# Driverless robot with a powered roller deck, for hospital totes

**Who needs it, and why**
- Integrators of hospital logistics build it into their own tote systems. Porters now push pharmacy, sterile and laboratory totes by hand.
- They want one robot that works with existing stations and that their own technicians can service.

**Load and stations**
- One tote, 600 x 400 mm, flat underside, up to 50 kg.
- Fixed roller stations: roller tops at 690 mm, within 3 mm; 20 to 40 mm gap to the deck; free beneath for 100 mm. Transfer within 5 s.
- Docks have two sprung charging contacts, 91 and 124 mm above the floor.

**Driving**
- At least 1 m/s loaded; 8 hours between charges.
- 5% ramps; 10 mm sills, forwards, also from rest.
- Turns round within 1,200 mm.
- Stops within 1 m from full speed on a level, mopped floor.

**Size and mass**
- At most 1,050 mm long and 680 mm wide; at most 125 kg empty.
- A 150 N lean on its top edge must not tip it.

**Surroundings**
- Public corridors, lifts, wet floors, daily wiping with disinfectant.
- A 3 litre spill from a tote must stay on board.
- ISO 3691-4 for driverless trucks, ISO 13850 for emergency stops.
- With a flat battery, staff can still push it aside.

**Volume and cost**
- 100 a year.
- Factory cost up to €12,000; all tooling together up to €25,000.

**Maker**
- A mid-sized builder of mobile equipment with machining, sheet metal, welding, coating, plastics and assembly shops, and regular suppliers of castings, mouldings, extrusions, rubber, electronics and drives.

**Design reasoning**

## What the corridor and the station ask

The pieces add up to about 113 kg, so the loaded robot is 163 kg. Three cases size it:

- **Ramp start:** 5% slope 80 N, 0.5 m/s² 82 N, rolling 32 N: 194 N in all.
- **Sill from rest:** a castor of radius r needs √(2rh − h²)/(r − h) of its load as push.
- **Station:** the rollers must stay within 3 mm of 690 mm, empty or loaded.

## Which way the tote lies, and where the robot turns

| Question | Chosen | Alternative | Why it loses |
|---|---|---|---|
| Tote | Lengthwise, 500 mm between guides | Crosswise | 600 + 2 x 51 mm of guide is 702 mm, over the 680 limit |
| Drive axle | At mid-length, castors at both ends | 260 mm further back | The nose corner then sweeps 1,540 mm, not 1,062 |
| Deck height | Unsprung castors, sprung drive wheels | Whole robot on the four springs | 490 N / 16 N/mm sinks the deck 31 mm |
| Wheel guidance | Vertical slides | Rocker from wheel to castor | A 300 mm arm crosses the electronics bay; its gain is grip that grows with load |
| Conveyor | One motor roller, six belts | Seven motor rollers | Six more motors and drives for a push of about 25 N |

The base is low and the deck stands on a narrower pedestal. Two 270 degree scanners, ahead of and behind the pedestal, look out in the gap. A full-width body would block them.

## Grip without moving the deck

Each drive slides on two 16 mm shafts, 20 mm up and 30 mm down. Each shaft has a 4 N/mm spring pressed 40 mm: 160 N. Four springs and the drives' own weight put about 740 N on the tyres, or 444 N of grip at friction 0.6.

The loaded front castors carry an estimated 520 N. With 100 mm wheels a 10 mm sill asks 0.75 x 520 = 390 N, which the tyres can give. With 75 mm wheels it would ask 0.927 x 520 = 482 N, which they can't. The rear pair carries less and stays at 75 mm.

## Wheel drive, from motor to floor

| | Needed | Given |
|---|---|---|
| Torque per wheel | 194 N x 0.075 m / 2 = 7.3 N m | 0.64 N m x 20, less losses: 11 N m; 20 peak |
| Speed | 1 m/s | 3,000 rpm / 20 on 150 mm: 1.18 m/s |
| Parking on 5% | 80 N | 2 x 0.4 x 20 / 0.075 = 213 N |

Peak traction is 267 N a wheel. Shared by two shafts, 215 mm below their sockets, it bends each with 29 N m. The wheel stands 45 mm outside the shafts. With half the loaded robot on it, 800 N, that adds 18 N m crosswise: 34 N m in all, or 84 MPa in a 16 mm shaft. The hub is dished, so that the tyre's middle runs only 19.5 mm outside the reducer's outer bearing.

## A deck that carries, holds and catches

Seven 60 mm rollers at 100 mm pitch keep five under a tote at the front wall. The middle one is a 50 W motor roller. At 95 rpm it moves the tote 0.3 m/s, so the 850 mm way takes about 3 s.

The rear end is open and has no gate. The motor roller's 4 N m brake is good for 4 / 0.03 = 133 N at the tote, if the round belts don't slip; that is to be tested. A normal stop asks 50 kg x 0.9 m/s² = 45 N; the wheel brakes in a power failure ask 65 N. Friction alone mustn't hold 50 kg at an open end: a stop must spring up behind the tote and drop only at a station. It costs a small drive and room by the tray. How it fits between rollers and tray, and what lets it drop, have still to be worked out; till then the tote's hold is missed.

Under the rollers lies a stainless drawer with welded corners, falling 1 degree to a drain plug behind the base. Its mean depth of 13 mm over 702 x 508 mm holds about 4.7 litres brimful on the level. An aluminium pan below it roofs the electronics.

## Meeting people

At friction 0.2 the tyres hold 148 N, hence a stopping ramp of 0.9 m/s². From 1.18 m/s, with 50 ms to react, the robot stops in 830 mm. In reverse it is held to 0.14 m/s and stops in 18 mm, or in 32 mm down a wet 5% ramp, within the rear bumper's 35 mm of overtravel. Three stop buttons, the safety edges, flank sensors, scanners and encoders go to the safety controller in two channels.

## What 100 a year allows

The tooling limit rules out injection moulds for covers up to 800 mm long. Vacuum forming needs simple tools, 1 degree of draft and generous radii; the base hood's three pieces share one tool. The frames are laser cut, folded and welded, with nothing but simple jigs.

| Pieces | Material | Process |
|---|---|---|
| Floor, chassis shell, bulkheads, castor bridges, deck frame | S235, 1.9 to 6.35 mm | Laser, brake, weld, powder coat |
| Pedestal posts and tubes | S235 tube 30 x 30 x 2 | Sawn, welded |
| Pedestal skin, door, slanting plates, base top, pans | 5052 | Laser, brake |
| Wheel and top brackets, control plate | 6061 | Milled |
| Hubs, end caps | 6061 | Turned |
| Guide shafts | Hardened shaft steel | Cut to length, ends turned |
| Hood, rear cover, side panels, deck covers | ABS; V0 grade over the battery | Vacuum formed, routed |
| Nose plate, lidar cap | PA12 | Sintered |
| Spill tray, roller tubes | 304 | Folded and welded; turned |
| Roller caps, labyrinth rings | Acetal | Turned |
| Splash rings | PVC duct | Sawn |

The mass limit favours aluminium for the pedestal's skin. Its 0.53 m² of 1.9 mm sheet would weigh 5.2 kg more in steel, nearly half of the 12 kg in hand.

Motors, reducers, tyres, castors, bearings, belts, scanners, battery, controllers and switches are bought, so technicians can get spares. The safety edges are ordered to shape.

## Leads

The fuse holders and main contactors sit on the right of the front bay. The motor leads hang in loops that follow the suspension. All deck leads pass the pan through one sealed connector, so the deck unplugs as a unit. Rubber edging lines the bulkheads' windows, which the looms pass.

## Building it and getting back in

1. Weld and coat the chassis; fit splash rings, castors and safety edges.
2. Lift in the finished drive modules from below and bolt them from above; add the bay units.
3. Fit the hood's sides, base top, loaded electronics shelf and pedestal frame.
4. Lower the skin; fit door, rear scanner, battery and hood nose.
5. Bolt on the deck between its rollers; add guards, guides, tray and last covers.

The battery slides out backward behind the rear cover. The tray draws out after two thumb screws. The hood comes off in three pieces with the pedestal in place.

## Check against the brief

The stop behind the tote, the deeper, ribbed spill tray and the yellow behind the stop buttons aren't in the model that follows, and all three hold up its release.

| Target | Verdict |
|---|---|
| 50 kg tote, 600 x 400 | Met: 500 mm clear width, five rollers under it |
| Rollers at 690 ± 3 | 690 nominal; to be tested under load |
| Gap and room under the station | Room met: at a 20 mm gap only the low bumper passes under its end, by about 11 of the free 100 mm; stopping within the 20 to 40 mm is to be tested |
| Transfer in 5 s | About 3 s if the station's rollers are driven too, which the buyer has to confirm: the deck's last roller lets go of the tote some 100 mm before the deck's end |
| Dock contacts | Met: bars at 91 and 124 mm |
| 1 m/s | Met: 1.18 m/s |
| 8 hours | 25.6 V x 40 Ah x 0.8 / 100 W = 8.2 h, but missed in steady driving: about 70 W of listed electronics, 14 W of brakes and 32 W of rolling at 1 m/s leave 7 h before losses. The buyer must say how much it drives, or the pack must grow; the 100 W is to be tested |
| 5% ramp | Met on a dry floor; on a wet one 148 N still beats 80 + 32 + 16 N, as the fleet has the drives start at 0.1 m/s² at most there |
| 10 mm sill | 390 N against 444 N; to be tested. On a wet floor 148 N won't do from rest: may it back off and take a run? The buyer's answer isn't in, and the run is to be tested too |
| Turn in 1,200 | Met: 1,062 mm |
| Stop in 1 m | 830 mm calculated; to be tested |
| 1,050 x 680 | Met: 938 x 602 |
| 125 kg | Met: 100 kg budgeted, about 113 kg by adding up the pieces |
| 150 N lean | To be tested: 113 N m against about 165 N m before it goes over, with the castors turned inward; but the far castors lift, and it leans some 4 degrees on its drive springs |
| 3 litre spill | Missed on ramps and in stops: 4.7 litres on the level, but only about 0.4 nose down on a 5% ramp; the tray must be 15 mm deeper, for 22² / (2 x 0.0325) x 508 mm³ = 3.8 litres there, which lowers the pan and shortens the pedestal. A stop at 0.9 m/s² tilts the liquid like a 9% slope, so the tray needs ribs across it too, and a test with stops on the ramp. How it drains past the ribs, and where flank sensors and leads go in the lower pan, have still to be worked out |
| Wiping, both standards | Holding the tote is missed: at the open end friction alone does it. Rubber cones close both scanners' wells, their 69 mm bores stretched over the 70 mm heads; without them the 100 mm wells would be open to liquid by 15 mm all round. The red stop buttons lack the yellow background that ISO 13850 asks for; the plates behind them must get it. Wiping and the rest are to be tested |
| Push when flat | Key switch with its own battery opens the brakes; effort to be tested |
| Cost, tooling | Not costed, so neither limit is shown: parts and forming tools have to be quoted before release. Both are served by shared forming tools, tool-free sheet metal and one motor roller |

The trade-offs I accept:

- The chassis takes most of the 13 kg over budget.
- Grip doesn't grow with the load. Down a wet 5% ramp braking falls to (148 − 80) / 163 = 0.4 m/s², so the fleet slows it there. Safety doesn't hang on that: at full speed the scanner's field reaches 2 m, which covers 0.06 + 1.18² / 0.8 = 1.8 m and leaves 0.2 m for the scanner's tolerance. Reverse is held to 0.14 m/s, since 0.2 m/s would take 0.01 + 0.2² / 0.8 = 0.06 m, more than the bumper's overtravel. Both rest on friction 0.2, which is to be tested on a wet ramp.
- The front safety edge lies inside the hood's outline and feels only feet. The last 100 mm to a dock are driven at 0.05 m/s with limited force. Whether that spares a shin or hand at the nose stays open: the force has to be measured, and if it is too high, an edge must go outside the hood.
- A tyre change needs the robot jacked up by 130 mm.

design.py (build123d, millimetres) builds the pieces and their assembly, and ends with product, the parts list, where each made piece names the folder of its shop programs. Its other words: bodies: what moves as one, the first standing still; joins: how the copies of a body hold; joints: a tree, each at 0 in the pose drawn; stops: copies that meet at the end of a range; couples: gears, screws, belts and cables; rolls: how it runs on the floor; springs: their two ends; cables: drawn only; order: each copy with the way it comes from, and how far; show: about six seconds of the product at work; along: threaded on before the wire is fixed; carries: the load of its use; yearly: how many are made in a year; spec: the ratings, loads, sizes and flows of such a product; drives: what moves each axis; tools: tool points with their payload. Part 1 of 5:

FILE: design.py
"""Hospital transport robot with a roller deck. The nose points to -x and the left side is -y; the origin is on the floor under the drive axle."""

import functools
import math
import re

from build123d import *


# ---- Formed covers
WALL = 3  # ABS after forming
DRAFT = 1  # degrees
LEAN = math.tan(math.radians(DRAFT))
SEAM = 2
GLUE_LINE = 0.15

# ---- Base
SKIRT_Z = 55  # lower edge of the hood
HOOD_TOP = 248
HOOD_EDGE = 10
BASE_HALF = 284
NOSE_X, NOSE_R, NOSE_CORNER = -467, 450, 80
NOSE_CENTRE = NOSE_X + NOSE_R
CORNER_Y = BASE_HALF - NOSE_CORNER
CORNER_X = NOSE_CENTRE - math.sqrt((NOSE_R - NOSE_CORNER) ** 2 - CORNER_Y**2)
TAIL_X, TAIL_CORNER = 362, 30
TOP_T, TOP_INSET = 1.9, 14  # base top
TOP_TAIL_X, TOP_TAIL_HALF = 390, 197  # its tongue over the rear cover
BASE_TOP = HOOD_TOP + TOP_T
PANEL_HALF, PANEL_TOP, PANEL_CORNER, PANEL_T, PANEL_HOLE = 320, 205, 30, 4, 5
HOOD_SEAM_X, HOOD_SEAM, HOOD_SPANDREL = -PANEL_HALF - SEAM, 1, 190  # the hood's sides are pieces of their own, blunt at their front tips
HOOD_INNER, HOOD_LAP = 196, 20  # inner edge of those sides; how far the nose lies on the chassis
BULGE_HALF, BULGE_Z, BULGE_H, BULGE_SLOPE, BULGE_ARCH, BULGE_CORNER = 234, (70, 189), 5, 15, 1500, 22
PANEL_SCREWS = [(-307, 67), (-307, 166), (0, 196), (307, 166), (307, 67), (160, 62), (-160, 62)]
LIGHT_Z, LIGHT_H, LIGHT_T = 223, 10, 2.5  # light strip, stuck on round the nose
LIGHT_END = 8  # degrees before the corner runs into the side
NOSE_PLATE_HALF, NOSE_PLATE_TOP, NOSE_PLATE_CORNER = 82, 163, 22
NOSE_FIELD_X, NOSE_BACK_X, NOSE_NOTCH = -455, -435, (4, 10)
NOSE_FOOT_X, NOSE_SPACER, NOSE_RIB_T, NOSE_RIB_TOP = -419, 18, 8, 150
CONTACT_Z, CONTACT_L, CONTACT_H, CONTACT_D, CONTACT_SUNK = (91, 124), 136, 8, 12, 4
CONTACT_BACK = NOSE_FIELD_X + CONTACT_SUNK + CONTACT_D
CONTACT_SCREWS = 70  # apart, so that a driver passes between the lidar bracket's legs
CONTACT_THREAD, CONTACT_LEAD_Y, CONTACT_LEAD = 7, 62, (4.2, 8)
LIDAR_X, LIDAR_D, LIDAR_TOP, WELL_D = -381, 70, 292, 100
LIDAR_Z, LIDAR_BODY, LIDAR_SCREWS = 196, 76, 44  # its foot, which lifts out through the well
REAR_LIDAR_X, LIDAR_SHELF = 298, (264, 68)  # the second scanner, behind the pedestal; front edge and width of its shelf
WELL_SEAL_D, WELL_SEAL_RISE, WELL_SEAL_T, WELL_SEAL_GRIP = 107, 8, 2, 0.5  # grommet round each scanner's head
CAP_T, CAP_R, CAP_TAIL, CAP_CROWN, CAP_EDGE = 7, 44, 34, 600, 3
COVER_HALF, COVER_CORNER, COVER_EDGE = 210, 12, 10  # rear cover
COVER_FACE, COVER_STANDOFF = 2.7, 55  # forming thins its face most
EDGE_Z, EDGE_INSET, EDGE_DEPTH = (25, 54), 5, 14  # black safety edge
EDGE_INSIDE = EDGE_INSET + EDGE_DEPTH - BASE_HALF
BUMPER_X, BUMPER_HALF, BUMPER_CORNER, BUMPER_TRAVEL = 467, 140, 70, 35  # at the tail the edge leads cover and deck by more than its overtravel
BUMPER_TRIP, BUMPER_CRUSHED = 5, 10  # its travel until it switches, and its depth when pressed flat
BUMPER_DEPTH = BUMPER_TRIP + BUMPER_TRAVEL + BUMPER_CRUSHED
NOSE_TRAVEL, FLOOR_NOSE_R = 27, 555  # the floor plate's nose is a flatter arc, which leaves the edge its overtravel

# ---- Chassis
FLOOR_Z, FLOOR_T, FLOOR_INSET = 32, 4.76, 12
FLOOR_TOP = FLOOR_Z + FLOOR_T
BAY_HALF, BAY_SIDE, BAY_NOTCH = 85, 243, (28, 262)  # opening for the drive modules, notched for their hubs
SHELL_T, SHELL_R, SHELL_HALF, SHELL_END = 3.42, 5, 277, 322
SHELL_TOP = HOOD_TOP - WALL
SHELL_UNDER, SHELL_INSIDE = SHELL_TOP - SHELL_T, SHELL_HALF - SHELL_T
SIDE_WINDOWS, SIDE_WINDOW_Z = [(-252, -105), (-78, 78), (105, 212)], (72, 184)
TOP_WINDOWS = [(-302, -212, 95), (-198, -105, 130), (-76, 76, 143), (105, 172, 130), (250, 318, 175)]  # from x, to x, half width
BULKHEAD_X, BULKHEAD_FOOT, WINDOW_R = 90, 260, 12
BULKHEAD_WINDOWS, BULKHEAD_WINDOW_Z = [(-245, -108), (-92, 92), (108, 245)], (95, 222)
REAR_X, REAR_HALF, REAR_T = 344, 200, 4.76  # back of the rear frame
FRONT, REAR = 0, 1
CASTOR_X, CASTOR_Y = (-300, 260), (174, 188)  # front, rear
SPLASH_D, SPLASH_WALL, SPLASH_PLAY = (180, 150), 2.5, 0.3  # rings round the castors
BRIDGE_T, BRIDGE_R, BRIDGE_W = 6.35, 8, 84
BATTERY, BATTERY_Z, BATTERY_EAR = (240, 180, 130), 58, 26
BATTERY_PLAY, BATTERY_LEAD_IN = 6, 8  # beside the pack in its window; chamfer of its nose
TRAY_T = 2.66
BRACKET_T, BRACKET_R, LIDAR_BRACKET_W, LIDAR_LEG_Y, LIDAR_FOOT = 3, 4, 60, 54, 26
NOSE_BOSS_ANGLE, NOSE_BOSS_REACH, HOOD_BOSS_Y, HOOD_BOSS_REACH, HOOD_SPACER = 20, 37, 240, 25, 20
BOSS_W, BOSS_H, BOSS_BACK = 20, 16, 7
INSERT_D, INSERT_L, INSERT_HOLE, CLINCH_HOLE = 5, 8, 10, 5.4
WELD_NUT_H, WELD_NUT_HOLE, WELD_NUT_COLLAR = 6.5, 10.5, 0.9  # DIN 929 M8

# ---- Castors, 100 x 25 in front and 75 x 25 behind, on 77 x 67 plates
CASTOR_D, CASTOR_H, CASTOR_W, CASTOR_TRAIL = (100, 75), (125, 100), 25, 30
CASTOR_PLATE, CASTOR_HOLES, CASTOR_T = (77, 67), (61.5, 51.5), 2.5
CASTOR_HUB, CASTOR_AXLE, CASTOR_RACE, CASTOR_RACE_H = 32, 8, 50, 9

# ---- Drive module, drawn for the right side
WHEEL_D, WHEEL_W, WHEEL_Y = 150, 40, 215
AXLE_Z = WHEEL_D / 2
HUB_D, HUB_RIM, HUB_PLAY, HUB_SHOULDER = 120, 6, 0.05, (126, 3)
HUB_FACES, HUB_BOSS = (7, 35), 46  # dished, so that the tyre runs over the reducer's bearings
HUB_HOLES, HUB_HOLE_D, HUB_HOLE_R, HUB_WASHER = 6, 22, 38, 3
SHAFT_D, SHAFT_PLAY, SHAFT_END = 16, 0.02, HUB_FACES[1] - 3
KEY, KEYWAY_DEPTH = (5, 20), 2.3  # DIN 6885
END_CAP_D, END_CAP_T, END_CAP_SPIGOT, END_CAP_PILOT = 44, 4, 2.5, SHAFT_D - 0.2
GUIDE_X, GUIDE_Y, GUIDE_D = 60, 170, 16  # guide shafts
CARRIER_HALF, CARRIER_W, CARRIER_WEB, CARRIER_BELLY = 82, 44, 12, 36
CARRIER_BOSS_D, CARRIER_BOSS_L = 70, 22
EAR_Z = (69, 125)
BUSH_D, BUSH_L, BUSH_SHOULDER = 28, 70, 3
BUMP, DROOP = 20, 30
SPRING_WIRE, SPRING_D, SPRING_COILS, SPRING_FITTED, SPRING_FREE = 3.8, 42, 9.5, 90, 130  # 160 N on each shaft: the tyres carry 740 N, and the castors a third of the empty robot
HANGER_Z = EAR_Z[1] + SPRING_FITTED  # underside of the top bracket
HANGER_Y, HANGER_SIDE, HANGER_SCREW_X, HANGER_DOWEL_X = 192, 210, (24, 72), 48
HANGER_SOCKET, HANGER_COUNTERBORE = 16, (15, 4.8)
GUIDE_FOOT, GUIDE_STUD, SOCKET_BORE = EAR_Z[0] - DROOP, 13, GUIDE_D + 0.02
STUD_D, STUD_RELIEF, GUIDE_THREAD = 8, (6.2, 2), 18
BUMP_STOP_D, BUMP_STOP_BORE = 30, 15.5
GUIDE_L = HANGER_Z + HANGER_SOCKET - GUIDE_FOOT
BUMP_STOP_L = HANGER_Z - (EAR_Z[0] + BUSH_SHOULDER + BUSH_L + BUMP)
FLANGE, REDUCER_L, ADAPTER_L, RATIO = 60, 80, 25, 20
REDUCER_PILOT, REDUCER_PCD = 40, 52
PILOT_BORE, REDUCER_ROOM, BUSH_BORE, SHAFT_ROOM = REDUCER_PILOT + 0.02, FLANGE + 2, BUSH_D + 0.03, GUIDE_D + 2
REDUCER_Y = GUIDE_Y + CARRIER_W / 2 + CARRIER_BOSS_L - CARRIER_WEB
MOTOR_Y = REDUCER_Y - REDUCER_L
MOTOR_PILOT, MOTOR_PCD, MOTOR_SHAFT = 50, 70, 14  # 60 mm servo flange
MOTOR_L, MOTOR_FLANGE_T, BRAKE_L, ENCODER_L = 62, 7, 29, 18
ENCODER_Y = MOTOR_Y - MOTOR_L - BRAKE_L - ENCODER_L / 2
MOTOR_RPM = 3000
MOTOR_SOCKET, ENCODER_SOCKET = (42, 50), (34, 8)  # from the axle, behind the flange
COUPLING_SCREW = (10.5, -4, -66)
SHOULDER_Z = WHEEL_Y + HUB_FACES[0] - HUB_WASHER - REDUCER_Y
OUTPUT_END = WHEEL_Y + SHAFT_END - REDUCER_Y
KEY_Z = SHAFT_END - 3 - KEY[1] / 2  # its middle, from the wheel's

# ---- Pedestal
PEDESTAL_X, PEDESTAL_HALF, PEDESTAL_CORNER, PEDESTAL_TOP = -15, 230, 20, 593
SKIN_T, SKIN_PLAY = 1.9, 3
FOAM_T, FOAM_TAPE = 4, (240, 20)  # pads that take up the skin's play on the frame
SKIN_Z = BASE_TOP + SEAM
SKIN_SEAL_T, SKIN_SEAL_H, SKIN_SEAL_FOOT = 3, 14, 3  # the skin squeezes the seal's foot to the seam
BRACE_T, BRACE_Y, BRACE_FOOT, BRACE_L, BRACE_ANGLE = 1.9, 250, -331, 340, 50.5  # slanting plates
BRACE_RUN = 1 / math.tan(math.radians(BRACE_ANGLE))
BRACE_BUSHES = [(-235, 290), (-30, 290), (5, 582), (205, 560)]
WELD_BUSH_L = BRACE_Y - BRACE_T - PEDESTAL_HALF
CONTROL_X, CONTROL_Z, CONTROL_SIZE, CONTROL_FIELD = 42, 499, (188, 154), (158, 136)
CONTROL_RIM, CONTROL_RISE, CONTROL_SPIGOT, CONTROL_SCREWS = 2.5, 6, 4, 175
CONTROL_R, CONTROL_CHAMFER, FIELD_R, STOP_HOLE, BUTTON_HOLE = 14, 1, 10, 22.3, 16.2
SCREEN, SCREEN_R, SCREEN_UP, SCREEN_CHAMFER = (84, 66), 2.5, 11, 3
SCREEN_FLANGE, SCREEN_SCREWS, SCREEN_THREAD, GASKET_T = (112, 86), (102, 76), 5.5, 1
GASKET_SQUEEZED = 0.8
BUTTON_ROW, STOP_AT, BUTTONS_AT, BUTTON_PANEL = -52, -52, (-12, 21, 54), 4
STOP_RISE, STOP_TRAVEL, STOP_DEEP, STOP_PITCH = 39, 5, 47, 10
REAR_STOP_Y, STOP_ROOM = 100, 52  # a second stop button on the right and a third on the door; hole in the skin for the contacts
BUTTON_TRAVEL, BUTTON_DEEP, NUT_DRAWN_AT = 2.5, 33, 2
FRAME_HALF, POST, POST_WALL, POST_Y, POST_VENT = 253.5, 30, 2, 190, 4.2  # frame
BAR_T, BAR_W, BAR_Z = 4.76, 30, (290, 570)
POST_X = FRAME_HALF - BAR_T - POST / 2
SIDE_TUBE_Z = 570
LUG_L, LUG_LEAD = PEDESTAL_HALF - SKIN_T - SKIN_PLAY - POST_Y - POST / 2, 8  # from a post to the skin
PAD_T, PAD_X, PAD_Y = 4.76, (191, 252), (115, 210)  # end plates
PAD_BOLT_X, PAD_BOLT_Y, PAD_DOWEL = 205, (130, 160), (233, 140)
DOOR_HALF, DOOR_GAP_HALF, DOOR_SCREW_Y = 175, 145, 160
FAN, FAN_T, FAN_PITCH, FAN_Z = 80, 25, 71.5, 490
VENT_Z, VENT_SLOT, VENT_PITCH = 350, (64, 5), 10
SHELF_T, SHELF_HALF, MOUNT_H, MOUNT_AT = 1.9, (178, 165), 15, (165, 150)
SHELF_Z = SHELL_TOP + MOUNT_H
SHELF_TOP = SHELF_Z + SHELF_T
SHELF_SLOT = (38, 286)  # cable way
BOARD, BOARD_T, BOARD_AT, BOARD_RISE = (140, 100), 1.6, (88, 0), 8
BOARD_HOLES = [(x, side * y) for x, y in ((-65, 45), (0, 24), (65, 45)) for side in (-1, 1)]
BOARD_Z = SHELF_Z + BOARD_RISE

# ---- Deck
DECK_Z, DECK_TOP = 612, 750
BEVEL_H, BEVEL_ANGLE, CREASE_R = 16, 30, 6  # of the rim, outside and inside
BEVEL_RUN = math.tan(math.radians(BEVEL_ANGLE))
DECK_FRONT, DECK_HALF, DECK_CORNER = -471, 301, 75
GUIDE_W = 52
GUIDE_MID = DECK_HALF - GUIDE_W / 2
LINING_FACE, LINING_LAP = 25, 12  # from a guide's middle; its inner wall is a shell of its own, which laps under the outer one
GUIDE_RIM = LINING_FACE - (BEVEL_H - WALL) * BEVEL_RUN
LINING_RIM = GUIDE_RIM - LINING_LAP
GUIDE_TRIM = 6  # trimmed off the rims after forming
DECK_SEAM_X = -371
TIP_FROM, TIP_R, TIP_FOOT, TIP_RAKE, TIP_CORNER = 215, 420, 408, 19, 22
TIP_EDGE, TIP_EDGE_UP, TIP_LEAD_UP, TIP_LEAD_D = (16, 54, 12), 30, 16, 8  # switch strip on a guide's raked end; its middle from the foot, its gland from the middle
STOP_X, STOP_CORNER, SILL_Z = -420, 35, 668
STOP_TILT = 4  # the front wall's inner face leans this much more, to strip off its tool
DECK_LIGHT, DECK_LIGHT_AT, DECK_LIGHT_T = (260, 12), (-175, 660), 6
ROLLERS, ROLLER_D, ROLLER_PITCH, ROLLER_FIRST, ROLLER_Z = 7, 60, 100, -270, 660
ROLLER_X = [ROLLER_FIRST + k * ROLLER_PITCH for k in range(ROLLERS)]
MOTOR_ROLLER = 3  # the middle one
ROLLER_GAP = 2.5
TUBE_D = ROLLER_D - 4  # under the grey polyurethane sleeve
SLEEVE_BORE = 0.975 * TUBE_D  # the sleeve is blown on with air and grips by its stretch
GUARD_X = [x + ROLLER_PITCH / 2 for x in ROLLER_X[:-1]]  # finger guards
GUARD_T, GUARD_GAP, GUARD_TOP, GUARD_LEG, GUARD_HALF = 1.9, 4, ROLLER_Z - 2, 16, 254
GUARD_W, GUARD_TAB, GUARD_SCREW_Z = ROLLER_PITCH - ROLLER_D - 2 * GUARD_GAP, (22, 22), GUARD_TOP - 13
SADDLE_X, TIP_SADDLE_X = (-358, *GUARD_X[:2], *GUARD_X[3:5]), 372
SADDLE_T, SADDLE_JAW, SADDLE_PLAY, SADDLE_FINGER = 12, 11, 0.4, 6
SADDLE_GLUE = 0.2, 0.3  # bond line at its foot and its top, which takes up the scatter of the formed wall
SADDLE_LEG, SADDLE_SHOULDER, TENON_DEPTH, TENON_PLAY = 14, 21, 8, 0.3
RAIL_EAR_TOP, RAIL_EAR_W = 724, (60, 26)  # at its root and its top
RAIL_T, RAIL_Y, RAIL_Z, RAIL_TOP, RAIL_TOE = 2.66, 278, 615, 686, 296.5
RAIL_X, RAIL_TOE_X = (-431, 400), (-385, 384)
CROSS_Z, CROSS_W, CROSS_H, HORN_Z = 595, 36, 16, (618, 631)  # the cross members pass under the spill tray, and their horns rise to the rails
SILL_T, SILL_FOOT, SILL_TONGUE_Z, SILL_SCREW_Y = 1.9, 24, (630, 657), 120
REAR_SILL, FRONT_SILL = (RAIL_X[1], 362, 673), (-303, -370, SILL_Z)  # x of the wall and of the top's free edge, z of the top
STOP_PLATE_X, STOP_PLATE_TOP, STOP_TOE_HALF, STOP_LIP = -427, 706, 200, (15, 260)
STOP_WINDOW_Y, STOP_WINDOW_HALF = (-165, 0, 165), 60
SPILL_T, SPILL_HALF, SPILL_Z, SPILL_TOP, SPILL_FALL, SPILL_PLAY = 0.91, 255, 620, 628, 1, 2  # a drawer of 4 litres that falls by 1 degree to the rear
SPILL_X = (FRONT_SILL[0] + SPILL_PLAY, REAR_SILL[0] + SPILL_T)
SPILL_LAP, SPILL_EAR, THUMB_Y, THUMB_Z, THUMB_L = 634, 20, 85, 640, 10  # its rear rim laps the sill
RUNNER_Y, RUNNER_Z, RUNNER_X = 110, 602, (-298, 360)
PAN_T, PAN_HALF, PAN_END, PAN_SLOPE = 0.91, SPILL_HALF + SPILL_PLAY, 398, 21  # under the tray; its sides rise at 45 degrees
PAN_Z, BOTTOM_Z = CROSS_Z - PAN_T, RAIL_Z - PAN_T
DRAIN_AT, DRAIN_D, DRAIN_ROOM = (383, 230), 20, 34  # behind the base
TRUNK_AT, TRUNK_D, TRUNK_HOOD, TRUNK_SPIGOT, TRUNK_NUT = (-12, -150), 32, (48, 44, 17), 14, (39, 5)  # sealed connector through the pan, M32 x 1.5
SEAL_D, SEAL_T, WASHER_D, WASHER_T = 16, 1, 24, 2  # sealing washers of the deck screws, and ISO 7093 M8
POST_L = PAN_Z - SHELL_TOP - 2 * PAD_T
SIDE_TUBE_L = 2 * POST_X - POST
FRONT_BOSS_Y = 150
DECK_BOSS_REACH, DECK_BOSS_H, DECK_BOSS_LEAN = 7, 66, 2  # its top leans toward the rail and bears there under a push
EYE_X, EYE_Z, EYE_SIZE, EYE_SCREWS, EYE_WINDOW = (-325, 280), 706, (32, 20, 12), 25, 14
JUNCTION_AT, JUNCTION, JUNCTION_SCREWS, JUNCTION_TRUNK, JUNCTION_ROW = (GUARD_X[2], 712), (80, 36, 22), 44, 18, 11
SONAR_D, SONAR_HOLE, SONAR_L, SONAR_NUT = 18, 18.5, 18, (24, 4)  # M18 x 1
SONAR_Y, SILL_SENSOR_Z, COVER_SONAR = 170, 648, (70, 212)
FLANK_X, FLANK_D, FLANK_HOLE, FLANK_L, FLANK_NUT = (-170, 90), 12, 12.5, 13, (17, 3)  # M12 x 1, in the pan's sides
CAMERA_X, CAMERA, CAMERA_TILT, CAMERA_HOLE = -422, (100, 24, 28), 20, 13  # under the deck's nose
CAMERA_FLANGE, CAMERA_SCREWS, CAMERA_PLUG = (16, 5), (-23, 35), 5  # its flange's reach and thickness; screws and plug from its middle
TUBE_SEAT = TUBE_D - 2  # bored for the caps
TUBE_WALL, TUBE_Y, CAP_Y, CAP_SPIGOT, CAP_PRESS = 1.2, (-272, 255), 275.5, 16, 0.1  # the spigot is knurled
AXLE_D, BEARING_D, BEARING_W, BEARING_SUNK = 15, 32, 9, 4.5  # 6002
AXLE_THREAD, CAP_BORE, LABYRINTH_D, LABYRINTH_DEPTH = 16, 27, 38, 3.5
AXLE_FLATS, AXLE_FLOAT, SLOT_PLAY, SLOT_FLARE = 12, 1, 0.4, 3  # the flats drop into slots of the rails
AXLE_SHOULDERS = (AXLE_FLOAT - RAIL_Y, RAIL_Y)  # clamped to the right rail, floating in the left one
AXLE_ENDS = (-RAIL_Y - RAIL_T - AXLE_FLOAT, RAIL_Y + RAIL_T - 0.5)
RING_D, RING_HUB = LABYRINTH_D - 0.8, 20
BELT_D, BELT_PITCH_D, PULLEY_D, GROOVE_R, GROOVES = 6, 50, 56, 3.25, (6, 14.5)  # grooves from the cap's mouth
ROLLER_RPM = 95
MOTOR_TUBE_END = -256
TUBE_L, TUBE_BORE = TUBE_Y[1] - TUBE_Y[0], TUBE_D - 2 * TUBE_WALL
PULLEY_L, PLAIN_L = CAP_Y - TUBE_Y[1], CAP_Y + TUBE_Y[0]
RING_L, RING_DISC, RING_BORE = BEARING_SUNK + 1.2, (1.6, 4.2), AXLE_D - 0.1

# ---- Bought units: middle (x, y), size, pitch of the screws (underneath in the bay, through ears on the shelf), keyed plugs on top
SOCKET_H, EAR_T, EAR_W = 8, 2, 11
CONTACTOR = (46, 50, 58), (0, 36), {"coil": (0, 14), "out": (-12, -8), "in": (12, -8)}
BAY_UNITS = {
    "Servo drive": ((-165, 0), (110, 170, 45), (90, 150), {
        "left motor": (40, -72), "left encoder": (40, -22), "right encoder": (40, 22), "right motor": (40, 72),
        "plus": (-42, 72), "minus": (-42, 52), "roller card": (-42, 30), "logic": (-42, 8), "brake release": (-42, -16), "CAN": (-42, -40), "enable": (-42, -65)}),
    "Contactor-1": ((-120, 135), *CONTACTOR),
    "Contactor-2": ((-183, 135), *CONTACTOR),
    "Contactor-3": ((-275, 0), *CONTACTOR),
    "Tap fuse holder": ((-186, 218), (36, 60, 32), (0, 44), {"bars": (-9, 20), "contactor": (-9, -20), "converter": (9, -10), "sense": (9, 10)}),
    "Fuse block": ((-135, 215), (50, 80, 32), (0, 64), {
        "drives": (12, -30), "plus": (12, -10), "minus": (12, 10), "socket": (12, 30), "drives minus": (-12, -30), "charge plus": (-12, -10), "charge minus": (-12, 10), "converter": (-12, 30)}),
    "Loudspeaker": ((-160, -190), (80, 80, 40), (66, 66), {"in": (-25, 25)}),
    "Brake battery": ((145, -185), (70, 100, 50), (50, 80), {"switch": (20, 20), "supply": (-20, 15), "brakes": (-20, 35)}),
}
SHELF_UNITS = {
    "Computer": ((-112, -85), (150, 105, 50), (100, 116), {"screen": (65, -40), "board": (65, 40), "supply": (-65, 40), "router": (-65, 15), "loudspeaker": (-65, -10), "camera": (-65, -35)}),
    "Router": ((-125, 15), (100, 70, 28), (111, 0), {"supply": (-10, 20), "computer": (-10, -20), "lidar": (-38, 0), "rear lidar": (14, 0), "antenna 1": (38, -15), "antenna 2": (38, 15)}),
    "Converter": ((-125, 100), (100, 55, 28), (111, 0), {
        "in": (-38, -15), "dock": (-18, -15), "computer": (-38, 15), "router": (-18, 15), "drive": (20, -15), "brake battery": (20, 15), "board": (38, 15), "safety": (38, -15)}),
    "Safety controller": ((85, -105), (130, 70, 60), (141, 50), {
        "rear edge": (-52, -24), "front edge": (-52, -10), "lidar": (-52, 10), "enable": (-52, 24), "contactor 1": (-25, 24), "contactor 2": (-25, 10),
        "rear lidar": (-25, -10), "left encoder": (0, 10), "right encoder": (0, 24), "left stop": (0, -24), "right stop": (25, 10), "rear stop": (50, 10),
        "deck": (-25, -24), "reset": (25, -24), "inhibit": (50, -10), "supply": (25, 24), "board": (50, 24)}),
    "Roller card": ((80, 105), (100, 60, 22), (111, 0), {"supply": (-38, 15), "motor": (-10, -15), "board": (30, 15)}),
}
UNITS = BAY_UNITS | SHELF_UNITS
# Switches and socket stand on two brackets of the rear frame, and reach through the rear cover
SWITCH_Y, SWITCH_Z, SWITCH_BRACKET_Z, SWITCH_BRACKET_W = 150, (188, 122), (82, 228), 52
LEAD_WINDOW, LEAD_WINDOW_Z = (120, 180), (98, 212)
PANEL_UNIT_D, PANEL_UNIT_SCREWS, PANEL_UNIT_DEPTH, PANEL_UNIT_COLLAR = 36, 52, 40, 9
COVER_SCREWS, COVER_HATCH = (186, (75, 228)), PANEL_UNIT_D + 3
COVER_X = REAR_X + COVER_STANDOFF + COVER_FACE
SWITCH_X = REAR_X + COVER_STANDOFF - 5.5
BATTERY_PLUG = (28, 45, 145)  # from the rear frame, y, z
BATTERY_DATA = (12, -75, 112)  # its data socket, likewise
PLUG_T, PLUG_SCREWS = 16, 40
# Plugs along the edges of the interface board, from its middle
BOARD_PLUGS = {
    "supply": (-51, 42), "roller card": (-33, 42), "nose light": (-15, 42), "charge relay": (-3, 42), "fan": (9, 42), "sensors": (25, 42), "safety": (45, 42),
    "CAN": (-50, -42), "computer": (-34, -42), "button 1": (-18, -42), "button 2": (-2, -42), "battery": (14, -42), "deck": (39, -42), "dock": (62, 15),
}

# ---- Screws: head diameter, head height, key; pitch
BUTTON_HEAD = {3: (5.7, 1.65, 2), 4: (7.6, 2.2, 2.5), 6: (10.5, 3.3, 4), 8: (14, 4.4, 5)}
PITCH = {3: 0.5, 4: 0.7, 5: 0.8, 6: 1, 8: 1.25}
CLEAR = {3: 3.4, 4: 4.5, 5: 5.5, 6: 6.6, 8: 9}
DOWEL_D, DOWEL_BORE = 6, 5.98
LEAD_IN, MOUTH, CORNER_R = 0.8, 0.5, 6  # chamfers of shafts and bores, corners of milled plates

# ---------------------------------------------------------------- Helpers

UP, DOWN = (Align.CENTER, Align.CENTER, Align.MIN), (Align.CENTER, Align.CENTER, Align.MAX)
BOTH = (-1, 1)


def seats(normal, points):
    """Places for screws and sensors, their z out of the work."""
    across = (0, 1, 0) if normal[0] else (1, 0, 0)
    return [Location(Plane(point, across, normal)) for point in points]


def grid(x, y):
    """Two or four places, x and y apart."""
    return sorted({(i * x / 2, j * y / 2) for i in BOTH for j in BOTH})


def corners(circle):
    """Four places on a bolt circle."""
    return PolarLocations(circle / 2, 4, 45).local_locations


def drill(places, d, depth, mode=Mode.SUBTRACT):
    with Locations(*places):
        Cylinder(d / 2, depth, align=DOWN, mode=mode)


def tap_blind(places, d, depth):
    """A thread, and its core hole three pitches deeper."""
    drill(places, d, depth)
    drill(places, d - PITCH[d], depth + 3 * PITCH[d])


def drill_blind(places, d, depth):
    """A hole that ends in the drill's point."""
    drill(places, d, depth)
    with Locations(*sunk(places, depth)):
        Cone(0, d / 2, 0.3 * d, align=DOWN, mode=Mode.SUBTRACT)


def mouths(places, d):
    """Lead-in chamfers of bores."""
    with Locations(*places):
        Cone(d / 2, d / 2 + MOUTH, MOUTH, align=DOWN, mode=Mode.SUBTRACT)


def sunk(places, depth):
    return [place * Pos(0, 0, -depth) for place in places]


def block(xs, ys, zs, mode=Mode.ADD):
    with Locations((sum(xs) / 2, sum(ys) / 2, sum(zs) / 2)):
        Box(abs(xs[1] - xs[0]), abs(ys[1] - ys[0]), abs(zs[1] - zs[0]), mode=mode)


def rod(d, z0, z1, mode=Mode.ADD):
    with Locations((0, 0, (z0 + z1) / 2)):
        Cylinder(d / 2, abs(z1 - z0), mode=mode)


def window(us, vs, r, mode=Mode.ADD):
    with Locations((sum(us) / 2, sum(vs) / 2)):
        RectangleRounded(abs(us[1] - us[0]), abs(vs[1] - vs[0]), r, mode=mode)


def half_section(*points):
    """Outline (radius, z) to revolve about z."""
    with BuildSketch(Plane.XZ) as sketch:
        Polygon(*points, align=None)
    return sketch.sketch


def bent(plane, points, t, r):
    """Section of a bent sheet: one face runs through the points, the metal lies to their left, r is the inner radius."""
    points = [Vector(*p) for p in points]
    ways = [(b - a).normalized() for a, b in zip(points, points[1:])]
    lefts = [Vector(-w.Y, w.X) for w in ways]
    sides = []
    for depth in (0, t):
        edges, last = [], points[0] + lefts[0] * depth
        for k in range(1, len(ways)):
            turn = ways[k - 1].get_signed_angle(ways[k], Vector(0, 0, 1))
            radius = r + (t - depth if turn > 0 else depth)
            corner = points[k] + (lefts[k - 1] + lefts[k]) * (depth / (1 + lefts[k - 1].dot(lefts[k])))
            reach = radius * math.tan(math.radians(abs(turn) / 2))
            start, end = corner - ways[k - 1] * reach, corner + ways[k] * reach
            edges += [Edge.make_line(last, start), Edge.make_tangent_arc(start, ways[k - 1], end)]
            last = end
        sides += edges + [Edge.make_line(last, points[-1] + lefts[-1] * depth)]
    ends = [Edge.make_line(points[k], points[k] + lefts[k] * t) for k in (0, -1)]
    return plane * Face(Wire(sides + ends))


def base_outline(inset):
    """Plan of the base, set in from the hood's lower edge."""
    half = BASE_HALF - inset
    with BuildSketch() as plan:
        with Locations((NOSE_CENTRE, 0)):
            Circle(NOSE_R - inset)
        Rectangle(-2 * NOSE_X, 2 * half, align=(Align.MAX, Align.CENTER), mode=Mode.INTERSECT)
        Rectangle(TAIL_X - inset, 2 * half, align=(Align.MIN, Align.CENTER))
        fillet([v for v in plan.vertices() if v.X < CORNER_X and abs(v.Y) > CORNER_Y], NOSE_CORNER - inset)
        fillet(plan.vertices().group_by(Axis.X)[-1], TAIL_CORNER - inset)
    return plan.sketch


def bumper_outline(inset, tail, end=BUMPER_X):
    """Plan of the base with its tail, which is set in by that much from one that ends at end and runs out to the corners at 45 degrees."""
    face, root, half = end - tail, TAIL_X - TAIL_CORNER, BUMPER_HALF - tail * math.tan(math.pi / 8)
    with BuildSketch() as plan:
        add(base_outline(inset))
        Polygon((face, -half), (face, half), (root, half + face - root), (root, root - face - half), align=None)
        fillet(plan.vertices().group_by(Axis.X)[-1], BUMPER_CORNER - tail)
        fillet([v for v in plan.vertices() if abs(v.X - TAIL_X + inset) < 0.01 and abs(v.Y) < BASE_HALF - TAIL_CORNER - 1], 8)
    return plan.sketch


def floor_outline(inset):
    """Plan of the floor plate, which stands back behind the safety edges at both ends."""
    with BuildSketch() as plan:
        add(bumper_outline(FLOOR_INSET + inset, inset, BUMPER_X - BUMPER_DEPTH))
        with Locations((NOSE_X + EDGE_INSET + NOSE_TRAVEL + FLOOR_NOSE_R, 0)):
            Circle(FLOOR_NOSE_R - inset, mode=Mode.INTERSECT)
    return plan.sketch


def inset_at(z):
    """How far the hood's draft has drawn it in at that height."""
    return (z - SKIRT_Z) * LEAN


def tray_floor(x):
    """A point (x, z) on the spill tray's underside."""
    return x, SPILL_Z - (x - SPILL_X[0]) * math.tan(math.radians(SPILL_FALL))


def tip_place(side):
    """On the raked and drafted end of that side's guide, z outward and y up along it."""
    return Location((TIP_FOOT, 0, DECK_Z), (0, TIP_RAKE, side * DRAFT)) * seats((1, 0, 0), [(-LINING_FACE * LEAN, 0, TIP_EDGE_UP)])[0]


def on_axle(y):
    return Location(Plane((0, y, AXLE_Z), (1, 0, 0), (0, 1, 0)))


def on_roller(k, y, way=1):
    return Location(Plane((ROLLER_X[k], y, ROLLER_Z), (1, 0, 0), (0, way, 0)))


def unit_place(name):
    return Pos(*UNITS[name][0], FLOOR_TOP if name in BAY_UNITS else SHELF_TOP)


def unit_seats(units, way, z):
    return seats((0, 0, way), [(x + u, y + v, z) for (x, y), _, pitch, _ in units.values() for u, v in grid(*pitch)])


# ---------------------------------------------------------------- Places

SIDES = [Rot(0, 0, 180), Location()]  # left, right
CASTORS = [(CASTOR_X[end], side * CASTOR_Y[end], end) for end in (FRONT, REAR) for side in BOTH]
CASTOR_SEATS = seats((0, 0, -1), [(x + u, y + v, CASTOR_H[end] - CASTOR_T) for x, y, end in CASTORS for v, u in grid(*CASTOR_HOLES)])
PANEL_SEATS = [side * seat for side in SIDES for seat in seats((0, 1, 0), [(x, SHELL_HALF + PANEL_T, z) for x, z in PANEL_SCREWS])]
TOP_SEATS = seats((0, 0, 1), [(x, side * 200, BASE_TOP) for x in (-150, 135) for side in BOTH])
REDUCER_SEATS = [on_axle(REDUCER_Y + CARRIER_WEB) * p for p in corners(REDUCER_PCD)]
MOTOR_SEATS = [on_axle(MOTOR_Y - MOTOR_FLANGE_T) * p * Rot(180, 0, 0) for p in corners(MOTOR_PCD)]
COUPLING_SEAT = seats((0, -1, 0), [COUPLING_SCREW])[0]
KEY_SEAT = Location(Plane((0, 3 - SHAFT_D / 2, KEY_Z), (0, 0, 1), (0, -1, 0)))
SHAFT_SEATS = seats((0, 0, 1), [(way * GUIDE_X, GUIDE_Y, SHELL_UNDER - HANGER_COUNTERBORE[1]) for way in BOTH])
HANGER_SEATS = seats((0, 0, 1), [(way * x, HANGER_Y, SHELL_TOP) for x in HANGER_SCREW_X for way in BOTH])
HANGER_DOWELS = seats((0, 0, 1), [(way * HANGER_DOWEL_X, HANGER_Y, SHELL_TOP) for way in BOTH])
PAD_BOLTS = [(PEDESTAL_X + way * PAD_BOLT_X, side * y) for way in BOTH for side in BOTH for y in PAD_BOLT_Y]
FOOT_SEATS = seats((0, 0, 1), [(x, y, SHELL_TOP + PAD_T) for x, y in PAD_BOLTS])
DECK_SEATS = seats((0, 0, 1), [(x, y, CROSS_Z + RAIL_T) for x, y in PAD_BOLTS])
FOOT_DOWELS = seats((0, 0, 1), [(PEDESTAL_X + way * PAD_DOWEL[0], way * PAD_DOWEL[1], SHELL_TOP) for way in BOTH])
MOUNT_SEATS = seats((0, 0, 1), [(PEDESTAL_X + x, y, SHELF_TOP) for x, y in grid(2 * MOUNT_AT[0], 2 * MOUNT_AT[1])])
SHELL_NUTS = sunk(PANEL_SEATS, PANEL_T) + sunk(TOP_SEATS, TOP_T + WALL) + sunk(MOUNT_SEATS, SHELF_TOP - SHELL_TOP)  # on the shell's outer face
BOARD_SEATS = seats((0, 0, 1), [(BOARD_AT[0] + x, BOARD_AT[1] + y, BOARD_Z + BOARD_T) for x, y in BOARD_HOLES])
BAY_SEATS, SHELF_SEATS = unit_seats(BAY_UNITS, -1, FLOOR_Z), unit_seats(SHELF_UNITS, 1, SHELF_TOP + EAR_T)
LIDAR_SEATS = seats((0, 0, -1), [(LIDAR_X + x, y, LIDAR_Z - BRACKET_T) for x, y in grid(LIDAR_SCREWS, LIDAR_SCREWS)])
LIDARS = [Pos(LIDAR_X, 0, LIDAR_Z), Location((REAR_LIDAR_X, 0, LIDAR_Z), (0, 0, 180))]
REAR_LIDAR_SEATS = seats((0, 0, -1), [(REAR_LIDAR_X + x, y, LIDAR_Z - SHELL_T) for x, y in grid(LIDAR_SCREWS, LIDAR_SCREWS)])
LIDAR_FOOT_SEATS = seats((0, 0, 1), [(LIDAR_X + x, y, FLOOR_TOP + BRACKET_T) for x, y in grid(LIDAR_SCREWS, 2 * (LIDAR_LEG_Y + LIDAR_FOOT - 8))])
NOSE_SEATS = seats((0, 0, -1), [(NOSE_FOOT_X, side * 55, FLOOR_Z) for side in BOTH])
NOSE_FEET = sunk(NOSE_SEATS, FLOOR_T + NOSE_SPACER)
CONTACT_SEATS = seats((1, 0, 0), [(NOSE_BACK_X, way * CONTACT_SCREWS / 2, z) for z in CONTACT_Z for way in BOTH])
BATTERY_SEATS = seats((1, 0, 0), [(REAR_X + 3, y, BATTERY_Z + BATTERY[2] / 2 + z) for y, z in grid(BATTERY[1] + BATTERY_EAR + 2, BATTERY[2] - 40)])
PLUG_SEATS = seats((1, 0, 0), [(REAR_X + BATTERY_PLUG[0] + PLUG_T / 2, side * PLUG_SCREWS / 2, BATTERY_PLUG[2]) for side in BOTH])
PLUG_THREADS = [Pos(-REAR_X, 0, -BATTERY_Z) * seat for seat in sunk(PLUG_SEATS, PLUG_T)]
PANEL_UNITS = seats((1, 0, 0), [(SWITCH_X, side * SWITCH_Y, z) for side in (1, -1) for z in SWITCH_Z])  # main switch, breaker, charging socket, brake release
PANEL_UNIT_SEATS = [place * Pos(0, way * PANEL_UNIT_SCREWS / 2, 3) for place in PANEL_UNITS for way in BOTH]
COVER_SEATS = seats((1, 0, 0), [(COVER_X, side * COVER_SCREWS[0], z) for z in COVER_SCREWS[1] for side in BOTH])
COVER_HATCHES = sunk(PANEL_UNITS, SWITCH_X - COVER_X)
COVER_SONARS = seats((1, 0, 0), [(COVER_X, side * COVER_SONAR[0], COVER_SONAR[1]) for side in BOTH])
SKIN_REAR = PEDESTAL_X + FRAME_HALF + SKIN_T
SKIN_FRONT = PEDESTAL_X - FRAME_HALF - SKIN_T - SKIN_PLAY
DOOR_SEATS = seats((1, 0, 0), [(SKIN_REAR + SKIN_T, side * DOOR_SCREW_Y, z) for z in BAR_Z for side in BOTH])
FAN_SEATS = seats((1, 0, 0), [(SKIN_REAR + SKIN_T, y, FAN_Z + z) for y, z in grid(FAN_PITCH, FAN_PITCH)])
CAMERA_PLACE = Pos(CAMERA_X, 0, BOTTOM_Z)
CAMERA_HOLES = seats((0, 0, -1), [(CAMERA_X + CAMERA_SCREWS[0], side * CAMERA_SCREWS[1], BOTTOM_Z) for side in BOTH])
BRACE_SEATS = [seat for side in BOTH for seat in seats((0, -side, 0), [(x, side * (PEDESTAL_HALF - SKIN_T), z) for x, z in BRACE_BUSHES])]
CONTROL = Location(Plane((CONTROL_X, -BRACE_Y, CONTROL_Z), (1, 0, 0), (0, -1, 0)))
CONTROL_SEATS = [CONTROL * Pos(way * CONTROL_SCREWS / 2, 0, CONTROL_RIM) for way in BOTH]
SCREEN_PLACE = CONTROL * Pos(0, SCREEN_UP, -CONTROL_SPIGOT - GASKET_SQUEEZED)
SCREEN_SEATS = [SCREEN_PLACE * Pos(x, y, -3) * Rot(180, 0, 0) for x, y in grid(*SCREEN_SCREWS)]
LEFT_STOP = CONTROL * Location((STOP_AT, BUTTON_ROW, CONTROL_RISE), (0, 0, 90))
RIGHT_STOP = seats((0, 1, 0), [(CONTROL_X + STOP_AT, BRACE_Y, CONTROL_Z + BUTTON_ROW)])[0]
REAR_STOP = seats((1, 0, 0), [(SKIN_REAR + SKIN_T, REAR_STOP_Y, CONTROL_Z + BUTTON_ROW)])[0]
STOP_PLACES, STOP_PANELS = [LEFT_STOP, RIGHT_STOP, REAR_STOP], [BUTTON_PANEL, BRACE_T, SKIN_T]
BUTTON_PLACES = [CONTROL * Pos(x, BUTTON_ROW, CONTROL_RISE) for x in BUTTONS_AT]
AXLE_SEATS = [seat for side, y in zip(BOTH, (AXLE_ENDS[0], RAIL_Y + RAIL_T)) for seat in seats((0, side, 0), [(x, y, ROLLER_Z) for x in ROLLER_X])]  # under the washers
GUARD_SEATS = [seat for side in BOTH for seat in seats((0, side, 0), [(x, side * (RAIL_Y + RAIL_T), GUARD_SCREW_Z) for x in GUARD_X])]
SADDLES, TIP_SADDLES = [[Location((x, side * GUIDE_MID, 0), (0, 0, 90 - side * 90)) for side in BOTH for x in xs] for xs in (SADDLE_X, [TIP_SADDLE_X])]
FOLLOWERS = [k for k in range(ROLLERS) if k != MOTOR_ROLLER]
SILL_SEATS = seats((0, 0, -1), [(FRONT_SILL[0] - SILL_FOOT + 8, side * SILL_SCREW_Y, BOTTOM_Z) for side in BOTH])
SILL_SENSORS = seats((1, 0, 0), [(REAR_SILL[0], y, SILL_SENSOR_Z) for y in (-SONAR_Y, SONAR_Y, 0)])
THUMB_SEATS = seats((1, 0, 0), [(SPILL_X[1], side * THUMB_Y, THUMB_Z) for side in BOTH])
DRAIN_PLACE = Location((DRAIN_AT[0], DRAIN_AT[1], tray_floor(DRAIN_AT[0])[1]), (0, SPILL_FALL, 0))
FLANK_SENSORS = [seat for side in BOTH for seat in seats((0, side, -1), [(x, side * (PAN_HALF + PAN_SLOPE / 2), PAN_Z + PAN_SLOPE / 2) for x in FLANK_X])]
TIP_PLACES = [Pos(0, side * GUIDE_MID) * tip_place(side) for side in BOTH]
EYE_PLACES = seats((0, 1, 0), [(x, -RAIL_Y, EYE_Z) for x in EYE_X])
EYE_SEATS = [place * Pos(way * EYE_SCREWS / 2, 0, EYE_SIZE[2]) for place in EYE_PLACES for way in BOTH]
JUNCTION_PLACE = seats((0, 1, 0), [(JUNCTION_AT[0], -RAIL_Y, JUNCTION_AT[1])])[0]
JUNCTION_SEATS = [JUNCTION_PLACE * Pos(way * JUNCTION_SCREWS / 2, 0, JUNCTION[2]) for way in BOTH]
TRUNK_PLACE = Pos(*TRUNK_AT, CROSS_Z)
ANTENNAS = [Pos(-448, side * 70, RAIL_Z + RAIL_T) for side in BOTH]

# Bosses stand on their screw's axis, with x toward the wall that they are bonded to
BOSS_Z = RAIL_Z + RAIL_T
BOSS_INSET = WALL + GLUE_LINE + (BOSS_Z - DECK_Z) * LEAN + DECK_BOSS_REACH
SADDLE_FEET = [Pos(x, side * (DECK_HALF - BOSS_INSET), BOSS_Z) for side in BOTH for x in (*SADDLE_X, TIP_SADDLE_X)]
DECK_BOSSES = [Location((DECK_FRONT + BOSS_INSET, side * FRONT_BOSS_Y, BOSS_Z), (0, 0, 180)) for side in BOTH]
BOSS_HOLES = [foot * Pos(0, 0, -RAIL_T) * Rot(180, 0, 0) for foot in SADDLE_FEET + DECK_BOSSES]
DECK_BOSS_SEATS = [hole * Pos(0, 0, PAN_T * (hole.position.X < FRONT_SILL[0])) for hole in BOSS_HOLES]  # the foremost hold the deck's bottom too
GUIDE_FEET = len(SADDLE_FEET) // 2
LEFT_BOSS_HOLES, RIGHT_BOSS_HOLES, FRONT_BOSS_HOLES = [BOSS_HOLES[k * GUIDE_FEET:][:GUIDE_FEET] for k in range(3)]
HOOD_BOSS_Z = FLOOR_TOP + HOOD_SPACER
HOOD_BOSS_INSET = WALL + inset_at(HOOD_BOSS_Z)
NOSE_BOSSES = [Location((NOSE_CENTRE, 0, HOOD_BOSS_Z), (0, 0, 180 + side * NOSE_BOSS_ANGLE)) * Pos(NOSE_R - HOOD_BOSS_INSET - NOSE_BOSS_REACH - 0.1, 0) for side in BOTH]
HOOD_BOSSES = [Pos(TAIL_X - HOOD_BOSS_INSET - HOOD_BOSS_REACH, side * HOOD_BOSS_Y, HOOD_BOSS_Z) for side in BOTH]
HOOD_BOSS_SEATS = [boss * Pos(0, 0, FLOOR_Z - HOOD_BOSS_Z) * Rot(180, 0, 0) for boss in NOSE_BOSSES + HOOD_BOSSES]


# ---------------------------------------------------------------- Base covers


@functools.cache
def hood_body(wall, past=0):
    """The hood as a solid, or with a wall the room in it; past runs it on below the rim."""
    low = SKIRT_Z - past
    with BuildPart() as body:
        extrude(Pos(0, 0, low) * base_outline(wall + inset_at(low)), HOOD_TOP - wall - low, taper=DRAFT)
        fillet(body.edges().group_by(Axis.Z)[-1], HOOD_EDGE - wall)
    return body.part


def pedestal_opening(slotted=False):
    """Opening for the pedestal frame, with four ears for the screws of the base top."""
    with BuildSketch() as opening:
        with Locations((PEDESTAL_X, 0)):
            Rectangle(2 * PAD_X[1] + 2, 2 * (HANGER_Y + 24))
        with Locations(*[(seat.position.X, math.copysign(HANGER_Y + 20, seat.position.Y)) for seat in TOP_SEATS]):
            Rectangle(50, 56, mode=Mode.SUBTRACT)
        fillet(opening.vertices(), 4)
        if slotted:
            for x, y, _ in [seat.position for seat in TOP_SEATS[1::2]]:
                with Locations((x, 0)):
                    SlotCenterToCenter(2 * y, 7, rotation=90)
    return opening.sketch


def arch(half, top, r):
    """An opening with round upper corners that runs out at the hood's lower edge."""
    with BuildSketch() as sketch:
        window((-half, half), (SKIRT_Z - 2 * r - 10, top), r)
    return sketch.sketch


def light_band(outer, inner):
    """Plan of the light strip between two insets from the hood's face."""
    reach = 2 * NOSE_CORNER
    end = CORNER_X - reach * math.sin(math.radians(LIGHT_END)), CORNER_Y + reach * math.cos(math.radians(LIGHT_END))
    with BuildSketch() as band:
        add(base_outline(inset_at(LIGHT_Z) + outer))
        add(base_outline(inset_at(LIGHT_Z) + inner), mode=Mode.SUBTRACT)
        Polygon((CORNER_X, CORNER_Y), end, (2 * NOSE_X, end[1]), (2 * NOSE_X, -end[1]), (end[0], -end[1]), (CORNER_X, -CORNER_Y), align=None, mode=Mode.INTERSECT)
    return band.sketch


def light_lead():
    """Where the strip's lead passes the hood, z outward."""
    return seats((-1, 0, 0), [(NOSE_X + inset_at(LIGHT_Z), 0, LIGHT_Z)])


@functools.cache
def hood_shell():
    with BuildPart() as shell:
        add(hood_body(0))
        add(hood_body(WALL, 5), mode=Mode.SUBTRACT)
    return shell.part


def lidar_slot():
    """The lidar's well in the hood, open to the rear."""
    with BuildSketch() as slot:
        with Locations((LIDAR_X + WELL_D / 2, 0)):
            SlotCenterToCenter(WELL_D, WELL_D + 2 * SEAM)  # clears the lip of the well seal
    return slot.sketch


def nose_opening():
    return Plane.YZ * arch(NOSE_PLATE_HALF + SEAM, NOSE_PLATE_TOP + SEAM, NOSE_PLATE_CORNER + SEAM)

def panel_opening():
    with BuildSketch(Plane.XZ) as opening:
        add(arch(PANEL_HALF + SEAM, PANEL_TOP + SEAM, PANEL_CORNER + SEAM))
        window((HOOD_SEAM_X - 20, 0), (SKIRT_Z - 20, HOOD_SPANDREL), CORNER_R)
    return opening.sketch


def make_hood():
    """The nose. Its top lies between the chassis and the base top; with its two screws out, it draws forward off the lidar and the nose plate."""
    with BuildPart() as hood:
        add(hood_shell())
        split(bisect_by=Plane.YZ.offset(HOOD_SEAM_X), keep=Keep.BOTTOM)
        extrude(Pos(0, 0, HOOD_TOP) * lidar_slot(), -2 * WALL, mode=Mode.SUBTRACT)
        extrude(nose_opening(), NOSE_X - 1, mode=Mode.SUBTRACT)
        drill(light_lead(), 6.35, 2 * WALL)
    return hood.part


def hood_side(side):
    """With its screw out and the base top's slackened, it draws out sideways."""
    with BuildPart() as hood:
        add(hood_shell())
        block((HOOD_SEAM_X + HOOD_SEAM, 2 * TAIL_X), (side * HOOD_INNER, side * 2 * BASE_HALF), (0, 2 * HOOD_TOP), Mode.INTERSECT)
        extrude(Pos(0, 0, HOOD_TOP) * pedestal_opening(slotted=True), -2 * WALL, mode=Mode.SUBTRACT)
        extrude(panel_opening(), BASE_HALF + 1, both=True, mode=Mode.SUBTRACT)
    return hood.part


def make_left_hood_side():
    return hood_side(-1)


def make_right_hood_side():
    return hood_side(1)


def make_nose_light():
    with BuildPart() as light:
        extrude(Pos(0, 0, LIGHT_Z) * light_band(-LIGHT_T, 1), LIGHT_H / 2, both=True)
        add(hood_body(0), mode=Mode.SUBTRACT)
    return light.part


def make_base_top():
    with BuildPart() as top:
        with BuildSketch(Plane.XY.offset(HOOD_TOP)):
            add(base_outline(TOP_INSET))
            window((0, TOP_TAIL_X), (-TOP_TAIL_HALF, TOP_TAIL_HALF), 8)
            add(pedestal_opening(), mode=Mode.SUBTRACT)
            with Locations((LIDAR_X, 0)):
                Circle(WELL_D / 2, mode=Mode.SUBTRACT)
            with Locations((REAR_LIDAR_X, 0)):
                Circle(WELL_D / 2, mode=Mode.SUBTRACT)
        extrude(amount=TOP_T)
        drill(TOP_SEATS, CLEAR[4], TOP_T)
    return top.part


def bulge_outline(inset):
    """Upright ends under a flat arch."""
    with BuildSketch() as outline:
        with Locations((0, BULGE_Z[1] - BULGE_ARCH)):
            Circle(BULGE_ARCH - inset)
        with Locations((0, BULGE_Z[0] + inset)):
            Rectangle(2 * (BULGE_HALF - inset), PANEL_TOP, align=(Align.CENTER, Align.MIN), mode=Mode.INTERSECT)
        fillet(outline.vertices(), BULGE_CORNER - inset)
    return outline.sketch


def bulge(depth):
    """The side panel's bulge, depth under its outer face. The panel lies flat, its back on z = 0."""
    shift = depth * math.tan(math.atan2(BULGE_H, BULGE_SLOPE) / 2)
    with BuildPart() as body:
        loft([Pos(0, 0, PANEL_T - depth) * bulge_outline(shift), Pos(0, 0, PANEL_T + BULGE_H - depth) * bulge_outline(BULGE_SLOPE + shift)], ruled=True)
    return body.part


def panel_outline():
    with BuildSketch() as outline:
        with Locations((0, (SKIRT_Z + PANEL_TOP) / 2)):
            Rectangle(2 * PANEL_HALF, PANEL_TOP - SKIRT_Z)
        fillet(outline.vertices().group_by(Axis.Y)[-1], PANEL_CORNER)
    return outline.sketch


def make_side_panel():
    with BuildPart() as panel:
        extrude(panel_outline(), PANEL_T)
        add(bulge(0))
        add(bulge(PANEL_T), mode=Mode.SUBTRACT)
        drill([Pos(x, z, PANEL_T) for x, z in PANEL_SCREWS], PANEL_HOLE, PANEL_T)
    return panel.part


def rear_cover_body(wall, face, past=0):
    rim = TAIL_X + 1 - past
    grow = past * LEAN - wall
    with BuildPart() as body:
        with BuildSketch(Plane.YZ.offset(rim)):
            window((-COVER_HALF - grow, COVER_HALF + grow), (SKIRT_Z - grow, HOOD_TOP - 0.2 + grow), COVER_CORNER + grow)
        extrude(amount=COVER_X - face - rim, taper=DRAFT)
        fillet(body.edges().group_by(Axis.X)[-1], COVER_EDGE - face)
    return body.part


def make_rear_cover():
    with BuildPart() as cover:
        add(rear_cover_body(0, 0))
        add(rear_cover_body(WALL, COVER_FACE, 5), mode=Mode.SUBTRACT)
        drill(COVER_SEATS, CLEAR[4], WALL)
        drill(COVER_SONARS, SONAR_HOLE, WALL)
        drill(COVER_HATCHES, COVER_HATCH, WALL)  # the switches and the charging socket stand through these
    return cover.part
